**Six-axis heavy payload robot arm: product brief**

**Who needs it and why**
- Integrators who build handling cells for vehicle plants and foundries. They buy on yearly framework tenders, against a fixed data sheet.
- The arm moves castings, axles and body parts between stations all round it, at least one full turn.

**Performance**
- Payload: 280 kg. Its centre of gravity may lie 300 mm in front of the tool face and 250 mm off the tool axis.
- Reach: 2,655 mm from the first, vertical axis to the wrist centre.
- Speed: at least 90°/s on the three main axes and 160°/s at the tool.
- Repeatability: ±0.15 mm.
- Duty: three shifts. Fewer than one lift in five is at full reach.

**Fits into**
- Tool face to ISO 9409-1-200-6-M12.
- Existing floor plates with eight M20 threads, measured from the first axis: four at x ±300, y ±220 mm and four at x ±232, y ±282 mm.
- Floor space for the fixed foot: 1,000 × 800 mm, cable plugs aside.
- Mass: 1,900 kg at most, as hall cranes lift 2 t.
- Supply: 400 V three-phase, 3 kW on average, from a separate cabinet.
- On the arm, for the gripper: eight inputs, eight outputs and compressed air.

**Environment and safety**
- Dust and coolant splashes: IP54 overall, IP67 at the wrist.
- Mechanical limits on the three main axes, to ISO 10218-1. After a crash, the arm should be back at work with cheap parts.

**Volume and cost**
- 300 arms a year.
- Works cost below $50,000 per arm, without the cabinet.

## Design

**1. What full stretch asks of the shoulder**

The payload weighs 280 × 9.81 = 2,750 N. I choose a 1,050 mm lower arm, and a forearm that puts the wrist centre 1,250 mm ahead of the elbow and 200 mm above it. The shoulder stands 375 mm in front of the first axis. The tool face is 260 mm from the wrist centre, so the worst load centre is √(0.56² + 0.25²) = 0.61 m from it. That is 1,690 Nm at the wrist and 690 Nm about the tool axis.

**2. Drive the forearm from the shoulder**

A drive at the elbow is the simple layout. But a main motor and its reducer weigh 130 kg, which adds 130 × 9.81 × 1.02 = 1,300 Nm at J2. So both drives sit on the shoulder axis, facing each other. One turns the lower arm, the other a crank whose link pulls the forearm's tail.

- J2 carries payload, forearm and wrist at the elbow: 690 kg × 9.81 × 1.02 m = 6,900 Nm. With the arm's own weight it is about 7,700 Nm.
- J3 carries 2,750 × 1.87 = 5,100 Nm from the payload, and about 7,000 Nm with wrist and forearm.

The price is a dead centre. J2 + J3 must stay between −58° and +62°. At +62° the link's lever has shrunk from 370 to 156 mm.

**3. Motors hold the load without a balancer**

A spring or gas balancer would relieve J2, but adds cost and upkeep. With 220:1 reducers the motors hold 7,700 / 220 = 35 Nm and 7,000 / 220 = 32 Nm, against 40 Nm at standstill. So there is no balancer. At 4,000 rpm this ratio allows 109°/s. J2 and J3 share one motor, reducer and flange design, which serves the cost target.

**4. A crank bearing for the link's pull**

At the short lever the link pulls 7,000 / 0.156 = 45 kN, and 17,500 / 0.156 = 112 kN at peak torque. An N216 roller bearing inside the crank, on a stub shaft in a web of the lower arm, takes this. Its static rating is about 166 kN. It floats endwise, so each reducer alone locates the casting that it turns. Elbow and link run on tapered bearings, shimmed to preload, because play there would show at the tool.

**5. Cables through the first joint**

A motor on the J1 axis saves a gear pair, but pushes the cables outside, where they must wrap through 370°. I use a hollow 53:1 reducer with the motor 170 mm off the axis. A 30:106 gear pair makes the ratio 187, so 110°/s needs 3,430 rpm. The cables rise through a steel pipe. Between gland and clamp they lie free, 525 mm of them along the axis. There, 185° of turn twists them 352° a metre; the cables are made for 360. That leaves 2% for uneven twist, so the bundle has to prove its life on a rig before release; a higher clamp would ease it.

**6. Wrist motors behind the elbow**

Two 12 kg motors at the wrist centre would add 24 × 9.81 × 1.25 = 290 Nm to J3, past its 7,000 Nm rating, and put plugs in the coolant. All three wrist motors therefore sit behind the forearm and drive three nested shafts.

- J4 and J5: 2:1 spurs, then 93:1, give 14 × 186 = 2,600 Nm at the joint. The J5 reducer is rated at 1,960 Nm.
- J6: 1.25:1, then 93:1, give 1,630 Nm; its reducer is rated at 1,080 Nm.

J6's reducer comes last, behind the tool flange. Its mitre and spur gears then carry only 2,600 / 93 = 28 Nm at peak. The controller corrects the coupling between the nested shafts.

**7. Stops that are cheap to renew**

Each stop of the main axes must bear peak drive torque, yet yield before a casting breaks.

- J2 and J3: 28 × 60 × 35 mm blocks of soft aluminium, each held by one screw. At J2's forward stop, peak torque and weight press them with (17,500 + 7,700) / 0.217 = 116 kN; beside the screw's 9 mm hole they yield from 19 × 35 mm × 105 MPa = 70 kN. So they miss their need. A harder aluminium, of about 200 MPa, would yield from 133 kN, but its crush force would rise from 185 to 185 × 200 / 105 = 350 kN. Acting 30 mm from the root of a lug, 43 × 55 mm in section, that bends it with 480 MPa, past the yield of the iron. Before release, blocks and lugs have to be sized together, and the crush force checked against the rating of the reducers' main bearings.
- J1: a fixed lug and post would stop it short of a full turn. A hardened dog therefore swings 44° each way on a pin, and a steel post in the base bends from 95 kN, well above the 11,000 / 0.27 = 41 kN of peak torque.
- J2 + J3: aluminium cups on the lower arm meet anvils on crank and forearm. They yield from 704 mm² × 105 MPa = 74 kN, against (17,500 + 7,700) / 0.37 = 68 kN. That 8% hangs on the bar's yield strength, which its certificate must guarantee.
- J5: rubber pads on the wrist's neck.

**8. Iron castings for the structure**

Welded plate needs no patterns, but the arm's webs, bearing bosses and stop seats would be many cut and welded pieces, with the same machining afterwards. At 300 a year, ductile iron castings spread the pattern cost. The lower arm is a 20 mm walled box; the forearm is a Ø292 mm tube with 15 mm walls. Hollow castings also keep the arm within the cranes' limit.

**How the pieces are made**

- Large castings: sand cast in ductile iron with cores, generally 1.5° draft and 4 mm stock on milled faces. The lower arm's equipment bosses are cored from behind so that the wall feeds them.
- Wrist cover: sand cast in A356 aluminium.
- Gears: 16MnCr5, turned, hobbed, case hardened and ground.
- Pins and shafts: 42CrMo4, ground at bearings and seals. Hubs that slide on inside the robot have splines, or keys with retaining compound.
- Boxes and brackets: laser-cut sheet steel, bent at a radius equal to its thickness.
- Stop post: plasma cut from 40 mm S355. Stop blocks: sawn bar.
- Bought: motors, reducers, mitre gears, bearings, seals, plugs.

**Order of assembly**

1. Bolt down the base; fit stop post, cable pipe, J1 reducer and centre gear.
2. Lower the turret on; fit the dog and the J1 motor.
3. Join crank and lower arm on the bench, hoist them between the cheeks, then add reducers, flanges and motors.
4. Set the forearm in the fork; insert the stub shafts and pin the link.
5. Fit the J4 tube and J4 reducer, then the two inner shafts, the gear housing and the wrist motors.
6. Slide the wrist body onto the splines; add yoke, J5 and J6 drives and tool flange.
7. Lay the harness, close the boxes, grease, and master the axes.

For service, the harness comes out as one, and the connector panel draws off with its leads plugged.

**Check against the brief**

- Payload: the motors hold it at full stretch. J2's reducer then runs 10% above its rated mean torque, and J3's just at it. Their mean torque over the stated duty, accelerations included, has to be worked out for reducer life and motor heat, and the life is to be tested.
- Load offset: met; 1,690 Nm, and less than 200 for the wrist's own weight, against 1,960; 690 against 1,050.
- Reach: met. With the arm at +76°, the linkage limit holds the forearm 5° below its best line, which would leave a shoulder at 370 mm 5 mm short. At 375 mm it gives 375 + 1,019 + 1,261 = 2,655 mm.
- Full turn: met, 370°.
- Speed: met; 110, 105 and 100°/s on the main axes against 90, 180°/s at the tool against 160.
- Repeatability: to be tested.
- Tool face and floor bolts: met; six M12 on a 200 mm circle, and eight 24 mm holes at the floor plates' places.
- Foot: met, about 880 × 650 mm of 1,000 × 800.
- Mass: met, 1,700 kg against 1,900.
- Supply: 400 V met; 3 kW average to be tested.
- Gripper services: met, with a 19-pole socket and an 8 mm air hose.
- IP54 and IP67: to be tested.
- Mechanical limits: fitted, but the J2 and J3 blocks yield below peak torque, so their strength is missed. The stops' crash energy rests on hand sums and is to be tested. The J5 pads cushion an overrun, not a crash at full speed, so cheap repair is missed there. Before release, renewable aluminium blocks must back them; their thickness has to be worked out from J5's crash energy, and so has the travel that they may cost.
- Cost: not costed; the sum against $50,000 is due before release. Shared shoulder drives, no balancer and cast structure serve it.
- Castings: the turret's motor flange and the yoke's stop noses are only just fed, or less. Both need feeders or chills of their own, or thinner sections, before release. The first castings must be sectioned there.

The changes due before release are not yet in the model: it still has soft aluminium blocks at J2 and J3, and rubber pads alone at J5.

design.py (build123d, millimetres) builds the pieces and their assembly, and ends with product, the parts list, where each made piece names the folder of its shop programs. Part 1 of 5:

FILE: design.py
import math
from bisect import bisect
from collections import defaultdict
from contextlib import contextmanager
from functools import cache, partial
from typing import NamedTuple

from build123d import *


# ---------------------------------------------------------------- axes and pose
SHOULDER_X, SHOULDER_Z = 375, 850
ARM_LENGTH, FOREARM_RISE, FOREARM_LENGTH, FLANGE_X = 1050, 200, 1250, 260
CRANK_RADIUS, CRANK_DROP, LINK_Y = 370, 20, 40
POSE = {"J1": 0, "J2": -20, "J3": 20, "J4": 0, "J5": 0, "J6": 0}
LINKAGE_TRAVEL = (-58, 62)  # the controller also keeps J2 + J3 within this, clear of the linkage's dead centres
TRAVEL = {"J1": (-185, 185), "J2": (-75, 76), "J3": (-134, 90), "J4": (-360, 360), "J5": (-125, 125), "J6": (-360, 360)}
SPEED = {"J1": 110, "J2": 105, "J3": 100, "J4": 110, "J5": 110, "J6": 180}
# Rated and peak. At full reach 280 kg ask 7700 Nm of J2 and 6000 Nm of J3 (7300 Nm with the load at the wrist's rated offset), which the motors
# hold with 35 Nm of their 40. The shoulder's 7000 Nm is the mean over a cycle for the reducers' full life; lifts at full reach draw on the peak.
TORQUE = {"J1": (4400, 11000), "J2": (7000, 17500), "J3": (7000, 17500), "J4": (1960, 4900), "J5": (1960, 4900), "J6": (1050, 2600)}
J1_RATIO, WRIST_RATIO = 53, 93  # in the reducers alone

# ---------------------------------------------------------------- shop standards
STOCK, DRAFT, LEAD_IN, SHAFT_LEAD_IN = 4, 1.5, 0.6, 1
PLAY, PILOT_PLAY, PRESS, LIGHT_PRESS = 0.04, 0.1, 0.02, 0.012
PITCH = {3: 0.5, 4: 0.7, 5: 0.8, 6: 1, 8: 1.25, 10: 1.5, 12: 1.75, 16: 2, 20: 2.5, 24: 3}
TAP_DRILL = {3: 2.5, 4: 3.3, 5: 4.2, 6: 5, 8: 6.8, 10: 8.5, 12: 10.2, 16: 14, 24: 21}
CLEARANCE = {3: 3.4, 4: 4.5, 5: 5.5, 6: 6.6, 8: 9, 10: 11, 12: 13.5, 16: 17.5, 20: 24}
SPOT_FACE = {5: 10, 6: 16, 8: 15, 10: 18, 12: 20, 16: 26, 20: 42}
HEAD = {3: 5.5, 4: 7, 5: 8.5, 6: 10, 8: 13, 10: 16, 12: 18, 16: 24, 20: 30}  # ISO 4762
HEX_KEY = {3: 2.5, 4: 3, 5: 4, 6: 5, 8: 6, 10: 8, 12: 10, 16: 14, 20: 17}
# DIN 6885 keys by shaft: width, height, length, depth in the shaft, depth in the hub; tubes take the low form
KEYS = {17: (5, 5, 16, 3, 2.3), 24: (8, 7, 28, 4, 3.3), 30: (8, 5, 18, 3.1, 2.1), 35: (10, 8, 60, 5, 3.3), 42: (8, 5, 18, 3.1, 2.1)}
SPLINES, SPLINE_PLAY, HOB_RELIEF = {17: (0.7, 22), 30: (0.5, 57), 42: (0.8, 50)}, 0.02, 7  # involute splines by shaft: module, teeth
DIAMOND_LAND, DIAMOND_WAIST = 0.2, 0.7  # the head of a diamond pin, as shares of its diameter
CORD, GROOVE_WIDE, GROOVE_DEEP = 3, 4, 2.3  # O-rings in face grooves
# Bearings and DIN 3760 lip seals: bore, outside, width
BEARINGS = {"32016": (80, 125, 29), "32010": (50, 80, 20), "N216": (80, 140, 26), "6012": (60, 95, 18), "NCF2916": (80, 110, 19),
            "6906": (30, 47, 9), "6903": (17, 30, 7), "6703": (17, 23, 4)}  # a ball bearing is pressed on one ring only, and has C3 clearance
ROLLER_TILT, ROLLER_TAPER, CAGE_PROUD = 13, 2, 1.5  # a tapered bearing's cage stands out past the back of its cup
CAGE_ROOM, CUP_GAP = 6, 8  # left free for it: inside a pivot's shoulder, and between the two cups in an eye of the link
CONE_BACK = CUP_GAP / 2 + BEARINGS["32010"][2]
PIVOT_SHIM = (80, 100, 0.5)  # DIN 988, packed to suit
SEALS = {"Large seal": (80, 100, 10), "Pivot seal": (75, 100, 10), "Small seal": (60, 80, 8), "Hub seal": (55, 80, 8), "Tube seal": (42, 62, 8),
         "Yoke seal": (80, 100, 7)}
STUB_PILOT, PIVOT_BEARINGS = 14, {"32016": 26, "N216": 29.5}  # where each bearing stands on its stub shaft
PIVOT_CORES = {name: BEARINGS[name][1] - 9 for name in PIVOT_BEARINGS}  # the cast bore, and the bore of the shoulder behind the outer ring

# ---------------------------------------------------------------- base
# Outlines are lists of corners (u, v) or (u, v, corner radius); turned profiles are (radius, height).
BASE_TOP, PLATE_THICK, BASE_SIDE, BASE_REAR = 217, 32, 320, -435
PLATE_HALF = [(312, 150, 30), (342, 185, 20), (342, 324, 35), (-342, 324, 35)]
DOME = [(0, -4), (300, -4), (297, 118, 330), (240, 221), (0, 221)]
DOME_ROOM = [(0, -40), (275, -40), (273, 113, 200), (242, 172, 6), (222, 172, 6), (218, 128, 10), (0, 128)]
WELL = [(0, 100), (36, 100), (36, 153), (194, 153, 3), (197, 260), (0, 260)]
WELL_FLOOR = 149
NECK_WIDE, NECK_HIGH, NECK_WINDOW, NECK_WINDOW_Z = 230, 200, (160, 140, 20), 100
HATCH_WIDE, HATCH_Z, HATCH_COVER = 240, 103, (226, 124, 8)
HATCH_RECESS, HAND_HOLE = (160, 80, 20), (-78, -28, -38, 38, 18)
HATCH_ROOF = [(-BASE_SIDE, -4), (0, -4), (0, 214), (-255, 214), (-BASE_SIDE, 174)]
ANCHORS = [(300, 220), (232, 282)]
EYE_BOLT, EYE_THREAD = (305, 285), 24  # two DIN 580 M24 eye bolts on slanted slings bear 2580 kg
DRAIN_Y, DRAIN_Z, DRAIN_RIB = 276, 163, 30
# A wall across the neck shuts the connector box off from the open dome; the trunk passes it potted in a gland, on a plate
NECK_WALL_X, GLAND_WINDOW, GLAND_PLATE = -297, (96, 96, 24), (146, 126, 16)
GLAND = (63, 68, 12, 38)  # thread, across flats, length of the thread, height
CLAMP_BORES, CLAMP_WALL, CLAMP_WIDE, CLAMP_TAB = {"Cable clamp": 39, "Arm clamp": 28}, 3.5, 40, (25, 6)
CLAMP_RS = {name: bore / 2 + CLAMP_WALL for name, bore in CLAMP_BORES.items()}
CLAMP_REACHES = {name: r + 13 for name, r in CLAMP_RS.items()}
BOX_SIZE, BOX_DEEP, BOX_SHEET, PANEL_PLAY = (555, 184), 70, 2.5, 0.3
# On the connector panel
POWER_AT, SIGNAL_AT, BATTERY_AT, BOARD_AT, AIR_AT = [(-48 - 60 * k, 0) for k in range(3)], (125, 0), (218, 0), (42, 14), (-8, 55)
PANEL_EARTHS_AT, BASE_EARTHS_AT = [(-255, -20), (-222, -45)], [(-97, 0), (97, 0)]
SOCKETS_AT = [*POWER_AT, SIGNAL_AT]
SOCKET_FLANGE, SOCKET_INSERT, BATTERY_FLANGE, BATTERY_BODY = (44, 140, 4), (34, 106, 3), (92, 92, 6), (74, 74, 12)  # sockets of size 24 B
CLINCH_NUTS = {4: (5.4, 7.9, 2), 5: (6.4, 8.7, 2), 6: (8.7, 11, 4)}  # shank, body, height
EARTH_STUD, EARTH_NUT, LOCK_WASHER, RING_TERMINAL = (6, 0, 16), (6, 10, 5.2), (6.4, 11, 0.7), 1
BOARD_SIZE, BOARD_HOLES, BOARD_THICK, STANDOFF = (72, 104, 3), (31, 47), 1.6, 10

# ---------------------------------------------------------------- turret
FOOT_Z, FOOT_TOP, FOOT_R = 285, 320, 302
CHEEK_IN, CHEEK_OUT, CHEEK_R, CHEEK_BORE = 212, 281, 242, 400
# The turret's side profile at each y: the cheek's radius, how far the rear edge stands forward, and the bowl's x at each height
BOWL_HEIGHTS = (740, 660, 570, 480, 410, 360, 310)
BOWL = [
    (0, 257, 0, (623, 613, 581, 516, 436, 362, 272)),
    (110, 254, 3, (619, 608, 574, 506, 423, 344, 247)),
    (195, 251, 6, (614, 600, 560, 487, 400, 312, 203)),
    (245, 248, 10, (604, 584, 540, 468, 379, 283, 153)),
    (275, 245, 20, (586, 556, 513, 450, 360, 255, 105)),
]
REAR_EDGE, REAR_EDGE_MEETS = [(-40, 310), (-62, 425)], 198
TURRET_WALL, TURRET_SIDE, LIP_Z = 22, 275, 652
LIP = [(552, 652), (552, 630, 6), (585, 615), (598, 652)]
CHIN, CHIN_HALF = [(250, 384), (545, 384, 50), (606, 590, 100), (606, 640), (250, 640)], 140
CHIN_ROOM, CHIN_ROOM_HALF = [(220, 406), (528, 406, 35), (584, 595), (584, 620), (220, 620)], 121  # clears the crank
PAD_SIZE, PAD_XS, PAD_Y, PAD_Z, PAD_PITCH = (102, 46, 4), (-50, 355), 300, 405, 33
CABLE_WINDOW, CABLE_WINDOW_AT, CABLE_PLATE_AT = (64, 64, 20), (105, 518), (98, 477)
CLIP_PAD, CLIP_PAD_HIGH, CLIP_Z, SIDE_BOSS_AT = (42, 30, 4), 5, 466, (88, 600)
INDEX_BLOCK, INDEX_BLOCK_ARC = [(212, -5), (246, -5), (243, 36, 4), (216, 36, 4)], (15, 29)  # on the far cheek, from angle to angle
MARK_HOLE_ANGLES, MARK_HOLE_Z = (269, 275), 303  # in the foot's rim, for the J1 zero mark
HUB_TOP = 362
HUB = [(0, 300), (196, 300), (190, HUB_TOP, 6), (0, HUB_TOP)]
GEAR_ROOM = [(0, 250), (142, 250), (142, 340, 5), (38, 340), (38, 400), (0, 400)]
J1_MOTOR_Z, J1_MOTOR_ANGLE, J1_CENTRES = 505, 225, 170
PEDESTAL, PEDESTAL_PORT_Z = [(0, 300), (68, 300), (66, 460, 20), (84, 482), (0, 482)], 440
PEDESTAL_ROOM, PINION_BEARING_Z = [(0, 295), (44, 295, 3), (44, 520), (0, 520)], 342
BRACKET_FOOT, BRACKET_SHEET, CABLE_PLATE = (40, 46), 3, (32, 46)
CABLE_PAD = (18, 50, 4)  # rubber under each cable tie, longer than the steel that it covers
STAND_FOOT, STAND_SHEET, TURRET_CLAMP_AT = (50, 60), 8, (0, -66, 675)
BUFFER_AT, BUFFER_SIZE = (578, -35), (52, 14)  # it cushions the lower arm once the forward stop block is half spent

# ---------------------------------------------------------------- shoulder
SHOULDER_FLANGE = [(31, -4), (146, -4), (147, -8), (204, -8), (205, -4), (241, -4), (240, 25, 4), (176, 25, 12), (158, 45), (31, 45)]
MOTOR_SEAT, FLANGE_RIM = 41, 24
FLANGE_BOSS_R, FLANGE_BOSS_TOP, FLANGE_BOSS_ANGLES = 186, 38, (22.5, 67.5, 112.5, 157.5, 247.5, 292.5)
DRIVE_FACE, RIM_THICK, RIM_PARTING, STOP_CIRCLE = 165, 27, -5, 217
HUB_OUTLET = (135, 250)  # radius and angle of the grease outlet behind each shoulder reducer
# Hub and rim that a shoulder reducer turns, from its mounting face
DRIVE_HUB = [(0, -67), (174, -67, 14), (196, -27, 10), (229.4, -27, 3), (230, RIM_PARTING), (229.9, -2, 2), (200, -2), (198, 4), (156, 4), (154.5, -45, 4), (0, -45)]

# ---------------------------------------------------------------- lower arm
# Rows: height above the shoulder, rear, front, near side, far side, corner radius
ARM_ROWS = [
    (-95, -70, 166, -160, 88, 20), (-50, -70, 184, -160, 88, 20), (10, -70, 196, -160, 88, 20), (120, -70, 205, -161, 88, 22),
    (255, -70, 207, -165, 91, 24), (410, -70, 207, -170, 152, 25), (540, -70, 203, -174, 163, 25), (660, -70, 187, -181, 176, 25),
    (820, -72, 146, -192, 190, 25), (950, -75, 104, -200, 200, 25), (1050, -78, 76, -203, 203, 25),
]
ARM_WALL = 20
FORK_GAP = [(-140, 1200), (-140, 958, 15), (-85, 905, 15), (85, 905, 15), (140, 958, 15), (140, 1200)]
FORK_LINING = [(156, 1200), (156, 950), (92, 888), (80, 888), (80, 1200)]
TAIL_GAP = [(-120, 690), (-44, 690, 20), (16, 895), (40, 965), (-120, 965)]  # takes the cable duct at full reach
PLATE_GAP = (-120, 66, 40, 134, 16)  # and this, in the far lining, the tail's far plate and gusset
STOP_BOSS, STOP_SHELF, STOP_SHELF_DEEP, ANVIL_GAP = (48, 64), (-52, 24, -24, 80, 8), 70, (-30, 70, -28, 28, 8)  # for the linkage's stops
CRANK_GAP = [(-120, 290), (-44, 290, 20), (35, 125, 60), (112, 50, 70), (112, -48, 15), (220, -48), (220, -120), (-120, -120)]
# The web's stub shaft takes the link's pull from the crank; a rib in front of the cable lane braces the web against the hub and the near wall
ARM_WEB, ARM_WEB_Y = [(-20, -72), (58, -100, 40), (150, -48), (172, -48), (184, 10), (195, 270), (150, 250), (-20, 72)], (-24, -2)
ARM_RIB = {-20: (41, 63, -84, 132, 8), -150: (38, 66, -195, 270, 8)}  # its section at each y
WEB_BOSS, WEB_FACE = [(0, -35), (78, -35, 6), (78, 9), (0, 9)], 5
ELBOW_BOSS = [(38, 140), (89, 140, 4), (88, 226), (58, 226), (58, 165), (38, 165)]
EAR_FACE, EAR_IN, CAP_FACE, CAP_D, CAP_THICK, CAP_LUG = 135, 95, 222, 164, 3, 8
STOP_LUG, STOP_LUG_Y = [(195, 30), (235, 230, 10), (195, 245)], (-78, 32)
ARM_BOSSES = {-205: [(16, 808), (108, 757), (-35, 719), (57, 668)], -184: [(2, 305), (85, 297), (162, 268)]}
ARM_BOSS_THICK, ARM_BOSS_CORE = 28, (16, 20)  # each is cored out from behind, so that the wall feeds it
ARM_REAR_BOSSES = [(-150, 345), (-172, 960)]
ARM_BRACKETS, CABLE_LANE = (330, 652), -67  # each tie lies within a finger's reach of an opening in the arm's back
ARM_EARTH_AT = (-30, 318)

# ---------------------------------------------------------------- crank and link
CRANK_NAVE = [(38, 10), (86, 10, 5), (88, 100), (110, 100), (110, 118), (PIVOT_CORES["N216"] / 2, 118), (PIVOT_CORES["N216"] / 2, 35), (38, 35)]
FORK_IN, FORK_OUT, EYE_R, EYE_HALF = 36, 59, 58, 33
CRANK_ROOTS, CRANK_BRIDGE = [(-160, -8, 70), (0, 0, 84)], (-122, -60, -58, 38)
CRANK_HEEL, CRANK_HEEL_ARC = (150, 182, 97, 114), (40, 157)  # fills the wedge between far plate and dish
# The web ties the near plate to the far one and the nave. It fills the wedge under the link, and is cored out to a box
CRANK_WEB = [(-237, -50, 6), (-118, -62, 20), (-92, -30, 30), (-92, 14, 30), (-120, 46, 15), (-210, -24, 40), (-237, -24, 6)]
CRANK_POCKET, CRANK_POCKET_AT = [(0, 0), (23, 0), (20, -84, 10), (0, -84)], (-132, -14)
RIM_PAD, RIM_PAD_ARC, RIM_PAD_ANGLES = (190, 226, -RIM_THICK - 2, -RIM_THICK + 2), 14, (15, -60)
LINK_ROWS = [(30, -40, 40, -23, 23, 8), (250, -41, 41, -21, 21, 8), (650, -46, 42, -21, 21, 8), (1020, -41, 41, -23, 23, 8)]
CIRCLIP = (73.5, 83.5, 2.5)  # a spiral ring without lugs, for the groove of DIN 472 in an 80 bore

# ---------------------------------------------------------------- hard stops
# Each stands OVERTRAVEL past the controller's limit. It must bear the drive's peak torque and yield in a crash before anything else does, and is then renewed. The blocks of J2 and J3 do not bear it yet.
OVERTRAVEL = 1
# J1: a steel post in a socket of the base. Its tapered length bends at 95 to 135 kN, and takes 8 kJ in 70 mm
POST_AT, POST_THICK, POST_PLAY = (35, -292), 40, 3
POST = [(32, 6, 4), (32, 110), (22, 195), (22, 278, 3)]
POST_SOCKET, POST_PILLAR = [(33.5, -40), (33.5, 110, 40), (71, 230)], (124, 62, 14)
# J1 turns more than once, so its dog hangs on a pin: the post swings it aside until it lies against a horn of the turret
DOG_Z, DOG_LENGTH, DOG_HALF, DOG_THICK, DOG_TOE, DOG_SWING, DOG_PIN, DOG_PIN_DEEP, DOG_PLAY = 346, 107, 35, 40, (44, 48), 44, 45, 50, 1.4
DOG_BOSS, DOG_BACK, HORN_END, HORN_TOP, HORN_HIGH, TOE_ROOM = (84, 86), 28, 130, 12, 35, (220, 26, 8)
# J2 and J3: a block of soft aluminium is upset between a lug on the cheek and an abutment on the rim, at 100 to 185 kN: 2.6 kJ in 5 degrees.
# Its screw only keeps it in place. Beside the screw's hole it yields from 70 kN, below the 116 kN of J2's peak torque and weight
STOP_BLOCK, ABUTMENT = (28, 60, 35), (206.5, 234, 250)
STOP_LUGS = {"J2": ((31, 45), (262, 276)), "J3": ((43, 57), (345, 359))}  # from angle to angle
CHEEK_LUG = [(203, -5), (246, -5), (243, 45, 4), (203, 45, 3)]
# J2 + J3: a cup of the same metal on the lower arm meets an anvil beside the link's lower or upper pin, from 74 kN: 2.3 kJ in 3.6 degrees
CUP_D, CUP_LONG, ANVIL, ANVIL_REACH = 36, 55, (56, 36, 4), 72

# ---------------------------------------------------------------- forearm
NOSE_X, REAR_X, MOTOR_X, TUBE_R, TUBE_WALL = 885, -125, -200, 146, 15
TUBE_ROOM = [(0, -170), (32, -170), (32, -72), (60, -72, 4), (64, -90, 6), (131, -90, 15), (131, 785, 20), (81, 800, 6), (81, 824), (114, 824, 2),
             (114, 950), (0, 950)]
LEDGE_X, LEDGE_BORE = 820, 170  # the seal plate on this ledge closes the J4 reducer's grease room
REAR_FLANGE, REAR_FLANGE_THICK = [(140, 60, 14), (140, 316, 14), (104, 352, 14), (-104, 352, 14), (-140, 316, 14), (-140, 60, 14)], 25
EARS = [(-118, 200), (-118, 60, 40), (-82, -87, 75), (84, -87, 82), (116, 102, 50), (420, 140, 100), (470, 200)]
KNOCK_OUT = 24
SCOOP = [(125, -20), (125, 104, 30), (360, 86, 600), (560, 44), (560, -20)]
FACET_DEPTH, FACET_TILT, FACET_ENDS, FACET_RUN_OUT = 139, 16, (-100, 800), 120
TOP_BOSS_XS, TOP_BOSS_Y, TOP_BOSS_Z = (-5, 52, 318, 488, 658), 57, 351
SIDE_PAD_XS, SIDE_PAD_Y, SIDE_PAD_Z = (2, 56), 154, 177
NOSE_PAD, NOSE_PAD_AT = (42, 150, 14), (856, 0, 50)
TAIL_TOP, TAIL_BOTTOM, TAIL_WALL, DUCT_END, DUCT_FLOOR_END = 48, -64, 13, -316, -200
DUCT_SIDES, DUCT_SLOT = (-133, -44), (DUCT_END - 20, -190, -119, -81, 12)  # the slot is open behind, so that the wrist's branch is laid in with its plugs on
# The tail carries all of J3's torque. Its plates deepen toward the root and run on under the tube; a floor closes them to a box,
# and a gusset leads the far one into its ear
TAIL_ROOT = [(-122, 61), (-122, TAIL_TOP, 12)]
TAIL_PLATE = [(70, 61), *TAIL_ROOT, (-330, TAIL_TOP, 60), (-CRANK_RADIUS - EYE_R, 30, 45), (-CRANK_RADIUS - EYE_R, -82, 55), (-295, -68, 200),
              (-180, -104, 150), (-82, -104, 40), (-22, 22, 60), (70, TAIL_TOP - 1)]
TAIL_FLOOR = [(-240, -28, 6), (-86, -105, 32), (-23, 24, 60), (66, TAIL_TOP), (66, 58), (-105, 58), (-105, 34), (-40, 34, 14), (-96, -75, 12), (-230, -8, 6)]
TAIL_GUSSET, GUSSET_DEPTH = [(-66, 80), (-66, 128), (-130, 128, 60), (-250, 95), (-250, 80)], 77
ARM_CLAMP_AT = (-160, -104)  # its screws, in the roof of the duct
JUNCTION_ENDS, JUNCTION_SHEET, JUNCTION_PLAY = (-474, -296), 2, 1.5
HOUSING_WALL, HOUSING_FLOOR = 26, -176
MOTOR_LUG, MOTOR_LUG_THICK = (-137, -90, 295, 344, 8), 20  # under the outer corner of the J4 motor
WRIST_MOTORS = {"J4": (96, 135), "J5": (96, 225), "J6": (72, 0)}  # centre distance and angle about the forearm's axis

# ---------------------------------------------------------------- wrist, from the wrist centre
WRIST_REAR, HEAD_R, HEAD_HALF = -293, 75, 56
WRIST_FLANGE = [(0, -297), (120, -297), (120, -250, 6), (102, -237, 6), (74, -231), (0, -231)]
NECK_ROWS = [(-240, -79, 79, -79, 79, 74), (-205, -72, 72, -69, 69, 62), (-170, -62, 62, -60, 60, 46), (-138, -55, 55, -55, 55, 32), (-30, -55, 55, -55, 55, 32)]
NECK_ROOM = [(0, -340), (70, -340), (70, -280, 8), (43, -245, 10), (43, -95), (41, -90), (41, 0), (0, 0)]
HEAD_ROOM = [(0, -100), (42, -100), (42, -49), (46, -46), (46, 36, 4), (25, 36), (25, 100), (0, 100)]
NECK_PAD, NECK_PAD_X = (42, 46, 4), -116
FLANGE_PAD, FLANGE_PAD_AT, FLANGE_PAD_PITCH = (24, 76, 4), (-270, -121), 60
RING_IN, RING_FACE, RING_R, YOKE_FACE, YOKE_PLATE = 59, 80, 130, 175, 26
YOKE_SQUARE = [(104, 0), (102, 72, 8), (72, 105, 8), (-72, 105, 8), (-102, 72, 8), (-104, 0), (-102, -72, 8), (-72, -105, 8), (72, -105, 8), (102, -72, 8)]
YOKE_CHEEK = [(40, -122), (125, -88, 60), (160, -86), (160, 86), (125, 88, 60), (40, 122)]
YOKE_BLOCK = [(98, -76), (160, -72), (160, 72), (98, 76), (95, 0)]
MITRE_X, SPUR_CENTRES, GEAR_FLOOR, GEAR_FACE, GEAR_COVER_THICK = 122, 75, 88, 116, 10
GEAR_POCKET, GEAR_WALL = (57, 43, 43.5), 11  # radii about the three spur gears
SUPPORT_Y = 67  # the roller bearing in the yoke's far arm takes 33 kN at J5's peak side moment, a quarter of its static rating
MITRE_BOX = [(0, -43), (41, -42, 14), (42, 44, 20), (46.5, 66), (0, 66)]
RING_CORE, SUPPORT_CORE, YOKE_BLEND = 184, 92, 12
MITRE_CONE = [(0, 122), (39, 122), (64, 157), (0, 157)]
STOP_NOSE_ALONG, STOP_NOSE_SIDES = (-80, -140), (-8, 24)  # where they lie on the neck, and their flanks, clear of the grease ports
YOKE_RELIEF = (40, 96)  # half width and start of the bevel on the front plate's rear edges, which lets the neck pads act first
MITRE_ROOM = [(0, -30), (30, -30, 6), (30, 33), (25, 36), (25, 130), (0, 130)]
WRIST_COVER = [(95, -4), (122, -4), (121.5, 14, 3), (114, 15, 3), (112, 49, 20), (60, 55, 300), (14, 57), (0, 57), (0, 45), (14, 45), (60, 43), (93, 40, 8)]
COVER_LUG = [(0, 10), (11, 10), (10, 41, 1.5), (0, 41)]  # under each screw
COVER_PILOT, COVER_GLAND = 198, (202.6, 3.6)  # the O-ring's room round the pilot
TOOL_FLANGE_THICK = 34

# ---------------------------------------------------------------- gears
# Spur gears: module, teeth, and where the teeth begin and end along the axis
SPURS = {
    "J1 pinion": (2.5, 30, 300, 326), "Centre gear": (2.5, 106, 301, 325),
    "J4 pinion": (2, 32, -129, -113), "J4 gear": (2, 64, -128, -114),
    "J5 pinion": (2, 32, -148, -132), "J5 gear": (2, 64, -147, -133),
    "J6 pinion": (2, 32, -174, -158), "J6 gear": (2, 40, -173, -159),
    "Wrist spur": (2.5, 30, GEAR_FLOOR + 8, GEAR_FACE - 4),
}
BACKLASH = 0.1
KEYED = {"J1 pinion": 35, "J4 pinion": 24, "J5 pinion": 24, "J6 pinion": 24, "J4 gear": 42, "J6 gear": 17, "Wrist spur": 17}
SPLINED = {"J5 gear": 30, "J5 mitre pinion": 30, "J6 mitre pinion": 17}
# Mitre gears, from the apex: module, teeth, face width, bore, front face, hub as (diameter, end), bearing in the nose
MITRES = {
    "J5 mitre pinion": (3, 28, 14, 30, 35, [(68, 54), (60 + PRESS, 92)], "6906"),
    "J5 mitre gear": (3, 28, 14, 30, 35, [(50, 58)], None),
    "J6 mitre pinion": (2.5, 20, 10, 17, 21, [(35, 35), (30 + LIGHT_PRESS, 45)], None),
    "J6 mitre": (2.5, 20, 10, 17, 21, [(35, 35), (30 + LIGHT_PRESS, 45)], None),
}
# Ground shafts: diameter, bore, start, end of the press fit, end, middles of the keys, lengths of the splines at start and end
# Keyed hubs are pressed on at the bench; hubs that slide on in the robot are splined, or keyed and set in retaining compound
SHAFTS = {
    "J4 tube": (42, 32.4, -116, -72, 869, (-95,), (0, 31)),
    "J5 tube": (30, 23, -148, -119, 1200, (), (11, 46)),  # of honed cylinder tube, bore H8
    "J6 shaft": (17, 0, -183, -149, 1228, (-166,), (0, 26)),
    "Cross shaft": (17, 0, 21, GEAR_FLOOR, GEAR_FACE - 2, (33, GEAR_FLOOR + 13), (0, 0)),
    "Idler shaft": (17, 0, GEAR_FLOOR - 7, GEAR_FACE + 5, GEAR_FACE + 5, (), (0, 0)),
}
# Sealed bearings here steady the J6 shaft in the J5 tube, which has a middle bearing in the J4 reducer: they whirl at 5100 rpm, and run to 2790
STEADY_XS = (190, 530, 870)
PIPE_BUSH = [(32, -15), (34.95, -15), (34.95, 0), (39.5, 0), (39.5, 4, 1), (32, 4, 3.5)]

# ---------------------------------------------------------------- turned pieces
# Start along the axis; then the outside and the bore, each as steps (diameter, end) or cones (diameter, end, diameter at the end)
# A lip seal's track is smaller than the bearing seat behind it, and begins with the cone of DIN 3760
ROUNDS = {
    "Cable pipe": (130, [(80 - PLAY, 149), (120, 157), (80, 364), (80, 372, 75.5)], [(70, 372)]),
    "Stub shaft": (-STUB_PILOT, [(70.5, -8, 75 + PRESS), (75 + PRESS, 22), (80 + PRESS, 55.5), (92, 63)], []),
    "Link pin": (-50, [(46 - PLAY, 0.5 - CONE_BACK), (50 + PRESS, CONE_BACK), (60 - PLAY, FORK_OUT), (100, FORK_OUT + 8)], []),
    "Pin keeper": (-FORK_OUT - 8, [(100, -FORK_OUT - 2), (60 - PLAY, -CONE_BACK)], [(13.5, -53), (46, -CONE_BACK)]),
    "Link shim": (-CUP_GAP / 2, [(57, CUP_GAP / 2)], [(50.2, CUP_GAP / 2)]),  # faced to suit
    "Linkage stop": (0, [(CUP_D, CUP_LONG)], [(13.5, 15), (20, CUP_LONG)]),
    "Dog pin": (-DOG_PIN_DEEP, [(DOG_PIN - PLAY, DOG_THICK + DOG_PLAY), (64, DOG_THICK + 12)], [(13.5, DOG_THICK), (20, DOG_THICK + 12)]),
    "Neck spacer": (-287, [(94, -90)], [(86, -90)]),  # faced to suit
    "Seal plate": (LEDGE_X - 6, [(LEDGE_BORE - PILOT_PLAY, LEDGE_X), (212, LEDGE_X + 8)], [(46, LEDGE_X - 2), (SEALS["Tube seal"][1], LEDGE_X + 8)]),
    "Mitre cartridge": (35, [(58 - PLAY, HEAD_HALF), (77.5, RING_IN, 80 - PLAY), (80 - PLAY, SUPPORT_Y - 1), (80 - PLAY, SUPPORT_Y, 80 + LIGHT_PRESS),
                             (80 + LIGHT_PRESS, GEAR_FLOOR - 2), (85, GEAR_FLOOR)],
                        [(47, 44), (40, GEAR_FLOOR - 10), (26, GEAR_FLOOR - 7), (30, GEAR_FLOOR)]),
    # ISO 9409-1-200-6-M12
    "Tool flange": (-34, [(176, -26), (176, -13, 250), (250, 0)], [(60, -29), (30, -8), (125, 0)]),
    "J1 pinion": (300, [(80, 326), (68, PINION_BEARING_Z), (60 + PRESS, 361), (58, 499)], [(48, 424), (35, 499)]),
    "Centre gear": (301, [(270, 325)], [(150, 305), (96, 325)]),
    "J4 pinion": (-194, [(44, -129), (68, -113)], [(24, -158), (34, -113)]),
    "J5 pinion": (-194, [(44, -148), (68, -132)], [(24, -158), (34, -132)]),
    "J6 pinion": (-194, [(44, -174), (68, -158)], [(24, -158)]),
    "J4 gear": (-128, [(132, -114), (68, -108), (60 + PRESS, -89), (55, -78), (55, -72, 51)], [(47, -119), (42, -72)]),
    "J5 gear": (-156, [(44, -147), (132, -133), (38, -128)], [(30, -149), (27.5, -130), (31, -128)]),
    "J6 gear": (-176, [(26, -173), (84, -159), (26, -156)], [(17, -156)]),
    "Wrist spur": (GEAR_FLOOR, [(26, GEAR_FLOOR + 8), (80, GEAR_FACE - 4), (26, GEAR_FACE - 2)], [(17, GEAR_FACE - 2)]),
}

# ---------------------------------------------------------------- bought drives
# Reducers from their mounting face, as the turned pieces: case, carrier and input. The main bearings grip the ring of pins from both sides
REDUCERS = {
    "J1": {"case": (-60, [(380, -12), (400 - PILOT_PLAY, 0), (474, 64)], [(368, -35), (350, 25), (368, 64)]),
           "carrier": (-58, [(367.8, -35.1), (349.8, 25.1), (367.8, 68), (292 - PILOT_PLAY, 74)], [(132, -46), (116.2, 68), (276, 74)]),
           "input": (-20, [(116, 70), (150 - PLAY, 88)], [(88, 88)])},
    "Shoulder": {"case": (-40, [(304, -12), (320 - PILOT_PLAY, 0), (395, 50), (336, 100)], [(290, 10), (276, 70), (290, 100)]),
                 "carrier": (-38, [(289.8, 9.9), (275.8, 70.1), (289.8, 101), (300 - PILOT_PLAY, 116)], [(52.2, 116)]),
                 "input": (-38, [(29, -20), (52, 151)], [(16, 30), (9, 76), (35, 151)])},
    "J4": {"case": (-45, [(220, -10), (236 - PILOT_PLAY, 0), (292, 35), (246, 66)], [(208, -15), (196, 40), (208, 66)]),
           "carrier": (-43, [(207.8, -15.1), (195.8, 40.1), (207.8, 67), (226, 72), (150 - PILOT_PLAY, 78)], [(58.2, -15.1), (66.2, 40.1), (42, 69), (47 - LIGHT_PRESS, 78)]),
           "input": (-45, [(58, -15), (66, 40)], [(38.25, -15), (33, 40)])},
    "J5": {"case": (5, [(192 - PILOT_PLAY, 24), (244, 59), (198 - PILOT_PLAY, 67), (182, 82)], [(148, 24), (140, 58), (148, 82)]),
           "carrier": (-4, [(91 - PLAY, 0), (147.8, 23.9), (139.8, 58.1), (147.8, 84)], [(72, 4), (38.2, 19.9), (46.2, 60.1), (38.2, 84)]),
           "input": (-21, [(30 + PRESS, 2), (38, 20), (46, 60), (38, 70), (21, 82)], [])},
    "J6": {"case": (-5, [(160 - PILOT_PLAY, 0), (208, 40)], [(140, 8), (130, 30), (140, 40)]),
           "carrier": (-3, [(139.8, 7.9), (129.8, 30.1), (139.8, 41), (168, 51), (60 - PLAY, 55)], [(24.2, 7.9), (32.2, 36.1), (0, 55)]),
           "input": (-32, [(17 - PRESS, -8), (24, 8), (32, 36)], [])},
}
# Where the case is the output, the first stage lies open: a spur gear on each crankshaft of the cycloidal stage
# Count, circle, first stage's ratio, ring pins, and the crankshaft with its gear
CRANKSHAFTS = {"Shoulder": (3, 79.5, 4.4, 50, (-38, [(129, -22), (40, 10), (56, 70), (40, 88)], [])),
               "J5": (2, 42, 3, 31, (12, [(18, 24), (28, 58), (18, 72), (62, 82)], []))}


class Motor(NamedTuple):
    """A servo motor, from its flange face; the shaft points to -z and the sockets to -y."""
    square: float
    across: float
    flange: float
    length: float
    cap: float
    pilot: float
    shaft: int
    shaft_length: float
    rotor: float
    bearing: tuple
    end_screw: int
    seal: tuple  # DIN 3760, in the nose, its lip toward the gear's grease


MOTORS = {"Main": Motor(174, 172, 18, 228, 24, 114.3, 35, 79, 96, (40, 80, 18), 8, (40, 52, 7)),
          "Wrist": Motor(130, 126, 14, 175, 16, 110, 24, 40, 66, (30, 55, 13), 6, (30, 42, 7))}
MOTOR_PILOT, MOTOR_SHOULDER, MOTOR_O_RING, BRAKE_LENGTH = 4, 6, 96, 30
ENCODER_COVER, ENCODER_SIZE, TERMINAL_BLOCK = (82, 26), (62, 30), (104, 34, 5)
SOCKET_HIGH, BRAKE_SOCKET, POWER_SOCKET = 14, (18, 42), 24
# Thread, nut, height of the elbow, outlet, its length
PLUGS = {"Main power plug": (36, 42, 38, 28, 46), "Power plug": (28, 35, 38, 26, 44), "Brake plug": (12, 17, 16, 12, 26)}
MOTOR_PLUGS = {"Main": ("Main power plug", "Brake plug"), "Wrist": ("Power plug", "Brake plug")}
PLUG_TURNS = {"J1": (-90, 90), "J2": (-90, 90), "J3": (-90, 90), "J4": (135, 150), "J5": (180, 150), "J6": (0, 60)}  # the way each power and brake plug points


# ================================================================ sketching and features
X, Y, Z = Vector(1, 0, 0), Vector(0, 1, 0), Vector(0, 0, 1)
SIDES = (-1, 1)
CUT = Mode.SUBTRACT


def on(out, x=0, y=0, z=0):
    """The plane through a point that looks along out."""
    return Plane((x, y, z), x_dir=Y if out.X else X, z_dir=out)


def spot(plane, u, v):
    """A point of the plane; u and v run along the piece's other two axes, whichever way the plane looks."""
    return plane.origin + plane.x_dir * u + (Y if plane.z_dir.Z else Z) * v


def at(plane, u, v):
    return Plane(spot(plane, u, v), x_dir=plane.x_dir, z_dir=plane.z_dir)


def polar(r, angle, centre=(0, 0)):
    return centre[0] + r * math.cos(math.radians(angle)), centre[1] + r * math.sin(math.radians(angle))


def radial(r, angle, z):
    """The plane that looks away from the z axis at that radius, angle and height."""
    return Plane((*polar(r, angle), z), x_dir=polar(1, angle + 90), z_dir=polar(1, angle))


def circle_of(r, count, first=0):
    return [polar(r, first + 360 * k / count) for k in range(count)]


def four(u, v, *radius):
    return [(u, v, *radius), (-u, v, *radius), (-u, -v, *radius), (u, -v, *radius)]


def oblong(wide, high, radius=0):
    return four(wide / 2, high / 2, radius)


def between(u0, u1, v0, v1, radius=0):
    return [(u0, v0, radius), (u1, v0, radius), (u1, v1, radius), (u0, v1, radius)]


def both_halves(corners):
    return corners + [(-u, *rest) for u, *rest in corners[::-1]]


def outline(corners, plane=Plane.XY):
    """The face inside the corners, each rounded by its radius."""
    points, runs = [spot(plane, *c[:2]) for c in corners], []
    for k, corner in enumerate(corners):
        here, radius = points[k], corner[2] if len(corner) > 2 else 0
        back, ahead = (points[k - 1] - here).normalized(), (points[(k + 1) % len(points)] - here).normalized()
        half = math.radians(back.get_angle(ahead)) / 2
        leg, sag = radius / math.tan(half), radius / math.sin(half) - radius
        runs.append([here + back * leg, here + (back + ahead).normalized() * sag, here + ahead * leg] if radius else [here])
    edges = []
    for run, following in zip(runs, runs[1:] + runs[:1]):
        if len(run) > 1:
            edges.append(Edge.make_three_point_arc(*run))
        edges.append(Edge.make_line(run[-1], following[0]))
    return Face(Wire(edges))


def slab(corners, plane, high):
    """The outline, extruded from the plane."""
    return Solid.extrude(outline(corners, plane), plane.z_dir * high)


def inset(corners, by):
    """The same outline, moved inward."""
    points = [Vector(*c[:2]) for c in corners]
    hand = math.copysign(1, sum(a.cross(b).Z for a, b in zip(points, points[1:] + points[:1])))
    moved = []
    for k, here in enumerate(points):
        a, b = (Z.cross(run.normalized()) * hand for run in (here - points[k - 1], points[(k + 1) % len(points)] - here))
        new = here + (a + b) * (by / (1 + a.dot(b)))
        moved.append((new.X, new.Y, *corners[k][2:]))
    return moved


def drafted(corners, plane, high, edge=0, draft=DRAFT):
    """The outline, drawn up from the plane with draft; edge rounds its far end."""
    with BuildPart() as part:
        loft([outline(corners, plane), outline(inset(corners, high * math.tan(math.radians(draft))), plane.offset(high))], ruled=True)
        if edge:
            fillet(part.faces().sort_by(Axis(plane.origin, plane.z_dir * high))[-1].edges(), edge)
    return part.part


def turned(profile, plane=Plane.XY, arc=360, start=0):
    """A profile of (radius, height), revolved about the plane's normal."""
    return Solid.revolve(outline(profile, on(-Y)), arc, Axis.Z).moved(plane.location * Rot(0, 0, start))


def rod(d, plane, start, end):
    return Solid.make_cylinder(d / 2, end - start, plane.offset(start))


def tube(bore, outside, long, plane=Plane.XY):
    return turned(between(bore / 2, outside / 2, 0, long), plane)


def boss(plane, d, high):
    """A round cast boss whose top lies in the plane."""
    return turned([(0, 0), (d / 2, 0, 3), (d / 2 + high / 4, -high), (0, -high)], plane)


def section(row, along):
    """A rounded box section whose two flanks lean in from the parting line."""
    place, u0, u1, v0, v1, r = row
    lean = math.tan(math.radians(DRAFT))
    return outline([(u1, 0), (u1 - lean * v1, v1, r), (u0 + lean * v1, v1, r), (u0, 0), (u0 - lean * v0, v0, r), (u1 + lean * v0, v0, r)], on(along).offset(place))


def even(rows, count):
    """Rows at even steps, on curves that pass through the given ones without overshooting."""
    places = [row[0] for row in rows]
    rates = [[(v - u) / (b[0] - a[0]) for u, v in zip(a, b)] for a, b in zip(rows, rows[1:])]
    slopes = [rates[0], *([2 * p * q / (p + q) if p * q > 0 else 0 for p, q in zip(a, b)] for a, b in zip(rates, rates[1:])), rates[-1]]
    for i in range(count):
        place = places[0] + (places[-1] - places[0]) * i / (count - 1)
        k = min(bisect(places, place), len(rows) - 1) - 1
        h = places[k + 1] - places[k]
        t = (place - places[k]) / h
        yield [(1 + 2 * t) * (1 - t) ** 2 * a + t * (1 - t) ** 2 * h * p + t * t * (3 - 2 * t) * b + t * t * (t - 1) * h * q
               for a, b, p, q in zip(rows[k], rows[k + 1], slopes[k], slopes[k + 1])]


def lofted(rows, along, count):
    with BuildPart() as part:
        loft([section(row, along) for row in even(rows, count)])
    return part.part


def hull(circles, grow=0):
    """Corners of the belt round circles (u, v, radius), given anticlockwise."""
    normals = [math.degrees(math.atan2(b[1] - a[1], b[0] - a[0]) - math.acos((a[2] - b[2]) / math.dist(a[:2], b[:2])))
               for a, b in zip(circles, circles[1:] + circles[:1])]
    corners = []
    for k, (u, v, r) in enumerate(circles):
        sweep = (normals[k] - normals[k - 1]) % 360
        count = math.ceil(sweep / 150)
        reach = (r + grow) / math.cos(math.radians(sweep / count / 2))
        corners += [(*polar(reach, normals[k - 1] + sweep * (i + 0.5) / count, (u, v)), r + grow - 0.5 * (count - 1)) for i in range(count)]
    return corners


def stepped(start, steps):
    """Steps as a line of (radius, height)."""
    line = []
    for d, end, *cone in steps:
        line += [p for p in ((d / 2, start), ((cone or [d])[0] / 2, end)) if p not in line]
        start = end
    return line


def round_profile(start, outside, inside):
    """The outside and the bore of a turned piece, both rising, with a lead-in on every outer corner."""
    outer, inner = stepped(start, outside), stepped(start, inside or [(0, outside[-1][1])])
    loop, lines = [Vector(*p) for p in outer + inner[::-1]], ([], [])
    for k, here in enumerate(loop):
        came, goes = (here - loop[k - 1]).normalized(), (loop[(k + 1) % len(loop)] - here).normalized()
        broken = here.X > 0 and came.cross(goes).Z > 0.99
        lines[k >= len(outer)].extend((p.X, p.Y) for p in ([here - came * LEAD_IN, here + goes * LEAD_IN] if broken else [here]))
    return lines[0], lines[1][::-1]


def round_piece(start, outside, inside):
    outer, inner = round_profile(start, outside, inside)
    return turned(outer + inner[::-1])

class Holes(NamedTuple):
    """Like holes that go into a plane; deep is to the end of the full diameter."""
    plane: Plane
    spots: list
    d: float
    deep: float
    tap: int = 0
    thread: float = 0
    kind: str = "drilled"  # or "flat", "reamed"

    def solids(self):
        r, mouth = self.d / 2, (self.tap or self.d) / 2
        step = [(mouth, -self.thread), (r, -self.thread)] if self.tap else []
        one = turned([(0, 1), (mouth, 1), *step, (r, -self.deep), (0, -self.deep - (0 if self.kind == "flat" else 0.6 * r))])
        return [one.moved(at(self.plane, *s).location) for s in self.spots]

    def threads(self):
        mouths = [spot(self.plane, *s) for s in self.spots if self.tap]
        return [thread(False, self.tap, PITCH[self.tap], p, p - self.plane.z_dir * self.thread) for p in mouths]


def thread(male, d, pitch, start, end):
    return {"male": male, "d": d, "pitch": pitch, "from": list(start), "to": list(end)}


def tapped(plane, spots, size, deep):
    return Holes(plane, spots, TAP_DRILL[size], deep + 2 * PITCH[size], size, deep)


class Bolts(NamedTuple):
    """A pattern of cap screws. A joint is the plane where the two pieces meet, looking toward the heads."""
    size: int
    length: int
    grip: float
    spots: list

    def clear(self, joint, sunk=0):
        """Clearance holes, under counterbores if the heads are sunk."""
        seats = [Holes(joint.offset(self.grip + sunk), self.spots, SPOT_FACE[self.size], sunk, kind="flat")] if sunk else []
        return [*seats, Holes(joint.offset(self.grip), self.spots, CLEARANCE[self.size], self.grip + 0.5)]

    def tapped(self, joint, through=0):
        return tapped(joint, self.spots, self.size, (through or self.length - self.grip) + 2 * PITCH[self.size])


class Dowel(NamedTuple):
    """The diamond pin that clocks a piloted joint; half of it stands in each piece."""
    d: int
    length: int
    spot: tuple

    def hole(self, face, through=0):
        return Holes(face, [self.spot], self.d, through or self.length / 2 + 3, kind="reamed")


class Seat(NamedTuple):
    """A milled round face, bore or spigot: all is cut away within d and outside spigot, from above the plane to deep under it."""
    name: str
    plane: Plane
    d: float
    deep: float = 0
    free: float = 0  # the diameter that is open before the cut
    above: float = 0
    spigot: float = 0
    fit: bool = True

    def chamfered(self):
        return self.fit and not self.above

    def solids(self):
        r, inner, top = self.d / 2, self.spigot / 2, self.above + 0.5
        mouth = [(r, -LEAD_IN), (r + LEAD_IN + top, top)] if self.chamfered() else [(r, top)]
        return [turned([(inner, top), (inner, -self.deep), (r, -self.deep), *mouth], self.plane)]


def housing(bearing):
    """The bore for a bearing's outer ring: it slides in where the inner ring runs, and is pressed in where the joint only swings."""
    return BEARINGS[bearing][1] - {"32016": 2 * PRESS, "N216": 2 * PRESS, "32010": PRESS}.get(bearing, 0)


def cored(seat, above=0):
    """The cast hole of a through bore, which flares into a lead-in at its far end."""
    r, far = seat.free / 2, -seat.deep - 0.5
    return turned([(0, above), (r, above), (r, far + STOCK + 1), (r + STOCK + 1, far), (0, far)], seat.plane)


def facing(name, plane, d, free=0, above=STOCK):
    return Seat(name, plane, d, 0, free, above, fit=False)


def recess(name, plane, d, deep, free=0):
    return Seat(name, plane, d, deep, free, fit=False)


class Flat(NamedTuple):
    """A milled flat: the stock over a rectangle of the plane is cut away."""
    name: str
    plane: Plane
    span: tuple

    def solids(self):
        return [slab(between(*self.span), self.plane, STOCK + 2)]


def machine(features):
    """Cuts the features from the part that is being built."""
    add([solid for feature in features for solid in feature.solids()], mode=CUT, clean=False)


def blend(part, solids, radius, where=bool):
    """Adds the solids to the part that is being built, with a cast fillet where they meet it."""
    add(solids)
    fillet(part.edges(Select.NEW).filter_by(where), radius)


def groove(plane, bore):
    """The face groove for an O-ring of that bore."""
    return tube(bore + CORD - GROOVE_WIDE, bore + CORD + GROOVE_WIDE, GROOVE_DEEP, plane.offset(-GROOVE_DEEP))


# ================================================================ screwed joints
# Screws are class 12.9, torqued; they and the screw plugs go in with threadlocker, which also seals the threads that reach grease.
ANCHOR_BOLTS = Bolts(20, 65, PLATE_THICK - 2, [s for a in ANCHORS for s in four(*a)])
HATCH_SCREWS = Bolts(6, 12, 2.5, four(101, 50))
BOX_SCREWS = Bolts(8, 16, BOX_SHEET, four(96, 60))
PANEL_SCREWS = Bolts(5, 10, BOX_SHEET, [(u, 0) for u in (-60, 0, 60)])
PIPE_SCREWS = Bolts(6, 16, 8, circle_of(51, 4, 45))
J1_CASE_BOLTS = Bolts(12, 70, 50, circle_of(218, 24, 7.5))
TURRET_BOLTS = Bolts(16, 100, 74, [polar(170, J1_MOTOR_ANGLE + 50 + 20 * k) for k in range(14)])
CENTRE_GEAR_SCREWS = Bolts(8, 30, 20, circle_of(62, 6))
BRACKET_SCREWS = Bolts(6, 10, 3, [(-4, -14), (-4, 14)])
STAND_SCREWS = Bolts(8, 20, STAND_SHEET, [(-10, -16), (-10, 16)])
CLAMP_SCREWS = Bolts(6, 16, STAND_SHEET, [(0, -10), (0, 10)])
ARM_CLAMP_SCREWS = Bolts(6, 20, TAIL_WALL, [(v, u) for u, v in CLAMP_SCREWS.spots])
GLAND_SCREWS = Bolts(6, 12, BRACKET_SHEET, four(61, 48))
CHEEK_BOLTS = Bolts(16, 55, FLANGE_RIM, circle_of(220, 12, 15))
CHEEK_DOWELS = circle_of(220, 2)
CARRIER_BOLTS = Bolts(16, 65, MOTOR_SEAT, [polar(133, 90 * side + 16 * k) for side in range(4) for k in range(-2, 3)])
CASE_BOLTS = Bolts(12, 70, 50, circle_of(180, 24, 7.5))
STOP_SCREW, LINKAGE_SCREW = Bolts(8, 55, STOP_BLOCK[2], [(0, 0)]), Bolts(12, 35, 15, [(0, 0)])
POST_SCREW, DOG_SCREW = Bolts(8, 30, 16, [(0, 80)]), Bolts(12, 110, DOG_PIN_DEEP + DOG_THICK, [(0, 0)])
STUB_SCREWS = Bolts(12, 100, 63 + STUB_PILOT, circle_of(26, 6))
CAP_SCREWS = Bolts(6, 12, CAP_THICK, circle_of(85, 4, 45))
PIN_SCREWS = Bolts(8, 20, 8, circle_of(41, 4, 45))
KEEPER_SCREW = Bolts(12, 35, 17, [(0, 0)])
MOTOR_BOLTS = {"Main": Bolts(12, 35, 18, circle_of(100, 4, 45)), "Wrist": Bolts(8, 30, 14, circle_of(72.5, 4, 45))}
HOUSING_BOLTS = Bolts(10, 85, 64, [(88, 137), (-88, 137), (126, 100), (126, -100), (10, -126), (-98, -127), (-127, 0)])
HOUSING_DOWELS = [(-127, 95), (127, -70)]
SEAL_PLATE_SCREWS = Bolts(6, 16, 8, circle_of(96, 6))
NOSE_BOLTS = Bolts(10, 50, 35, circle_of(134, 14, 16))  # their holes end short of the grease outlet
WRIST_BOLTS = Bolts(8, 70, 55, circle_of(91, 24, 7.5))
HEAD_BOLTS = Bolts(12, 110, 84, [polar(61, side * (45 + 20 * k)) for side in SIDES for k in range(5)])
RING_BOLTS = Bolts(10, 40, 24, circle_of(110, 18))
COVER_SCREWS = Bolts(6, 50, 38, circle_of(110, 6, 30))
CARTRIDGE_SCREWS = Bolts(6, 45, GEAR_FLOOR - HEAD_HALF, circle_of(34.5, 12, 15))  # their 200 kN hold the far bearing's load by friction
J6_CASE_BOLTS = Bolts(8, 55, 40, [polar(94, side * (30 + 12 * k)) for side in SIDES for k in range(11)])
TOOL_FLANGE_BOLTS = Bolts(10, 30, 15, circle_of(48, 12, 15))
DOWELS = {  # one in each face of each reducer
    ("J1", "case"): Dowel(10, 36, (218, 0)), ("J1", "carrier"): Dowel(10, 36, polar(170, 5)),
    ("Shoulder", "case"): Dowel(10, 36, (-180, 0)), ("Shoulder", "carrier"): Dowel(10, 36, polar(133, 45)),
    ("J4", "case"): Dowel(8, 20, (134, 0)), ("J4", "carrier"): Dowel(8, 20, (96, 0)),
    ("J5", "case"): Dowel(8, 20, polar(110, 10)), ("J5", "carrier"): Dowel(8, 20, (61, 0)),
    ("J6", "case"): Dowel(8, 20, (-94, 0)), ("J6", "carrier"): Dowel(8, 20, (56, 0)),
}
IDLER = (MITRE_X / 2, math.sqrt(SPUR_CENTRES ** 2 - (MITRE_X / 2) ** 2))
GEAR_CIRCLES = [(0, 0, GEAR_POCKET[0]), (MITRE_X, 0, GEAR_POCKET[2]), (*IDLER, GEAR_POCKET[1])]


def on_gear_wall(*places):
    return [polar(GEAR_CIRCLES[k][2] + GEAR_WALL / 2, angle, GEAR_CIRCLES[k][:2]) for k, angle in places]


GEAR_COVER_SCREWS = Bolts(5, 20, GEAR_COVER_THICK, on_gear_wall((0, 125), (0, 175), (0, 225), (0, 272), (1, 285), (1, 335), (1, 45), (2, 90)))
GEAR_COVER_DOWELS = on_gear_wall((0, 200), (2, 65))
JUNCTION_SCREWS = Bolts(5, 10, JUNCTION_SHEET, [(-305, TAIL_TOP - 20), (-305, TAIL_BOTTOM + 20)])
PIN = (-CRANK_RADIUS, -CRANK_DROP)


def grease_port(plane, spots, deep):
    """M10 ports into a grease room."""
    return Holes(plane, spots, TAP_DRILL[10], deep, 10, 13)


def pivot_seats(ear, mouth, bearing):
    """Bearing seat, shoulder, room for the cage and seal seat round a stub shaft that stands on the face ear."""
    shoulder, core = PIVOT_BEARINGS[bearing], PIVOT_CORES[bearing]
    floor = shoulder - CAGE_ROOM
    return [recess("bearing passage", ear.offset(mouth), BEARINGS[bearing][1] + 5, mouth - 58, core),
            Seat("bearing seat", ear.offset(58), housing(bearing), 58 - shoulder, 76), recess("cage room", ear.offset(shoulder), core, CAGE_ROOM, 76),
            Seat("seal seat", ear.offset(floor), SEALS["Pivot seal"][1], floor - 9, 76), recess("shaft clearance", ear.offset(9), 86, 5, 76)]


def stub_seats(ear, d, free=0):
    return [facing("stub face", ear, d, free), Seat("stub pilot", ear, SEALS["Pivot seal"][0], STUB_PILOT, free)]


def fork_features():
    """The bore and screw holes for a link pin."""
    face = at(on(Y, y=LINK_Y + FORK_OUT), *PIN)
    return [facing("pin face", face, 106, 52), Seat("pin bore", face, 60, 2 * FORK_OUT - 0.5, 52), PIN_SCREWS.tapped(face)]


# ================================================================ base
BASE_FACE, BASE_BACK = on(Z, z=BASE_TOP), on(-X, BASE_REAR, 0, NECK_WINDOW_Z)
HATCH, BASE_FAR_SIDE = (on(Y * side, 0, side * BASE_SIDE, HATCH_Z) for side in SIDES)
EYE_HOLES = tapped(on(Z, z=PLATE_THICK), four(*EYE_BOLT), EYE_THREAD, PLATE_THICK + 2 * PITCH[EYE_THREAD])
BASE_DRAIN = grease_port(on(Y, 0, DRAIN_Y, DRAIN_Z), [(0, 0)], 83)  # from under the J1 reducer
POST_FACE, NECK_WALL = on(-Y, *POST_AT), on(-X, NECK_WALL_X, 0, NECK_WINDOW_Z)
BASE_FEATURES = [
    Flat("sole", on(-Z), (-445, 345, -325, 325)),
    *[Flat("locating side", side, (-360, 360, -HATCH_Z - 1, PLATE_THICK + 1 - HATCH_Z)) for side in (HATCH, BASE_FAR_SIDE)],
    facing("reducer face", BASE_FACE, 490, 390), Seat("reducer pilot", BASE_FACE, 400, 14, 390),
    facing("pipe face", on(Z, z=WELL_FLOOR), 130, 72), recess("O-ring seat", on(Z, z=WELL_FLOOR), 80 + 2 * GROOVE_WIDE, GROOVE_DEEP, 72),
    Seat("pipe pilot", on(Z, z=WELL_FLOOR - GROOVE_DEEP), 80, 20, 72),
    EYE_HOLES, *(ANCHOR_HOLES := ANCHOR_BOLTS.clear(on(Z), 3)), J1_CASE_BOLTS.tapped(BASE_FACE), PIPE_SCREWS.tapped(on(Z, z=WELL_FLOOR)),
    BOX_SCREWS.tapped(BASE_BACK), tapped(BASE_BACK, BASE_EARTHS_AT, 6, 14), HATCH_SCREWS.tapped(HATCH),
    DOWELS["J1", "case"].hole(BASE_FACE), BASE_DRAIN, GLAND_SCREWS.tapped(NECK_WALL), *POST_SCREW.clear(POST_FACE),
]


@cache
def base_skin():
    sole = on(Z, z=-STOCK)
    with BuildPart() as hatch:
        add(drafted(oblong(HATCH_WIDE, 700), sole, 230))
        add(slab(HATCH_ROOF, on(X, -200), 400), mode=Mode.INTERSECT)
    with BuildPart() as part:
        add(drafted(PLATE_HALF + [(x, -y, r) for x, y, r in PLATE_HALF[::-1]], sole, PLATE_THICK + STOCK, 3))
        blend(part, turned(DOME), 8, lambda edge: edge.center().Z > 0)
        add(hatch.part)
        add(drafted(between(BASE_REAR - 20, -200, -NECK_WIDE / 2, NECK_WIDE / 2, 10), sole, NECK_HIGH + STOCK, 8, draft=1))
        split(bisect_by=BASE_BACK, keep=Keep.BOTTOM)
        add(drafted(between(-DRAIN_RIB / 2, DRAIN_RIB / 2, 230, DRAIN_Y + 1, 4), on(Z, z=DRAIN_Z - 38), 54, 3))
    return part.part


@cache
def base_room():
    with BuildPart() as part:
        add(turned(DOME_ROOM))
        add(drafted(between(-DRAIN_RIB / 2, DRAIN_RIB / 2, 200, 290, 6), on(Z, z=DRAIN_Z + 16), -32, 4), mode=CUT)
        add(drafted(oblong(*POST_PILLAR), on(Z, POST_AT[0], POST_AT[1] + POST_PILLAR[1] / 2, -STOCK), 180, draft=-1), mode=CUT)
        add(turned(WELL))
        add([slab(oblong(*NECK_WINDOW), NECK_WALL, NECK_WALL_X - BASE_REAR + 40), slab(oblong(*GLAND_WINDOW), NECK_WALL, -60)])
        add([slab(oblong(*HATCH_RECESS), on(-Y, 0, POST_AT[1] - POST_SCREW.grip, HATCH_Z), 52), slab(between(*HAND_HOLE), HATCH, -85)])
        add(slab(both_halves(POST_SOCKET), POST_FACE, -POST_THICK - POST_PLAY))
    return part.part


def make_base():
    with BuildPart() as part:
        add(base_skin())
        add(base_room(), mode=CUT)
        machine(BASE_FEATURES)
    return part.part


# ================================================================ turret
FOOT_FACE, HUB_FACE = on(-Z, z=FOOT_Z), on(Z, z=HUB_TOP)
J1_MOTOR_AT = polar(J1_CENTRES, J1_MOTOR_ANGLE)
J1_MOTOR_FACE = on(Z, *J1_MOTOR_AT, J1_MOTOR_Z)
J1_MOTOR_BOLTS = MOTOR_BOLTS["Main"]._replace(spots=circle_of(100, 4))
CHEEKS = [on(Y * side, SHOULDER_X, side * CHEEK_OUT, SHOULDER_Z) for side in SIDES]
TURRET_SIDES = [on(Y * side, y=side * TURRET_SIDE) for side in SIDES]
CLIP_PADS, SIDE_BOSSES = ([at(side.offset(CLIP_PAD_HIGH), *where) for side in TURRET_SIDES] for where in ((CABLE_PLATE_AT[0], CLIP_Z), SIDE_BOSS_AT))
CLIP_SCREWS = Bolts(6, 12, 2, [(-8, 0), (8, 0)])
CLIP_HOLES = [*[CLIP_SCREWS.tapped(pad) for pad in CLIP_PADS], *[tapped(top, [(0, 0)], 8, 14) for top in SIDE_BOSSES]]
PAD_HOLES = [Holes(on(Y * side, x, side * PAD_Y, PAD_Z), [(k * PAD_PITCH, 0) for k in (-1, 0, 1)], TAP_DRILL[12], deep, 12, 24)
             for x, deep in zip(PAD_XS, (PAD_Y - CHEEK_IN + 2, 30)) for side in SIDES]
CHEEK_HOLES = [CHEEK_BOLTS.tapped(cheek) for cheek in CHEEKS]
CHEEK_THROUGH = [Holes(cheek, CHEEK_BOLTS.spots[2:9] + CHEEK_BOLTS.spots[10:11], 8, CHEEK_OUT - CHEEK_IN + 15) for cheek in CHEEKS]  # for clamping
CHEEK_RELIEFS = [Holes(cheek, CHEEK_BOLTS.spots, 22, 5) for cheek in CHEEKS]
TURRET_BRACKETS = {"Short bracket": Location((118, -60, HUB_TOP), (0, 0, 180)), "Long bracket": Location((-275, -12, FOOT_TOP))}
STAND = Location((TURRET_CLAMP_AT[0] + CLAMP_REACHES["Cable clamp"], TURRET_CLAMP_AT[1] - CLAMP_RS["Cable clamp"] - STAND_FOOT[0] / 2, HUB_TOP), (0, 0, 90))
DOG_FACE = on(Y, -POST_AT[0], FOOT_R + 2, DOG_Z)
RIM_HOLES = [DOG_SCREW.tapped(DOG_FACE.offset(-DOG_PIN_DEEP)), *[tapped(radial(FOOT_R, angle, MARK_HOLE_Z), [(0, 0)], 6, 12) for angle in MARK_HOLE_ANGLES]]
PEDESTAL_PORT = grease_port(on(-Y, J1_MOTOR_AT[0], J1_MOTOR_AT[1] - 73, PEDESTAL_PORT_Z), [(0, 0)], 31)
TURRET_PORTS = grease_port(HUB_FACE, [polar(110, 60), polar(110, 130)], 26)


def under(place, screws):
    """The tapped holes under a bracket that stands at that place."""
    return screws._replace(spots=[tuple((place * Pos(*s)).position)[:2] for s in screws.spots]).tapped(on(Z, z=place.position.Z))
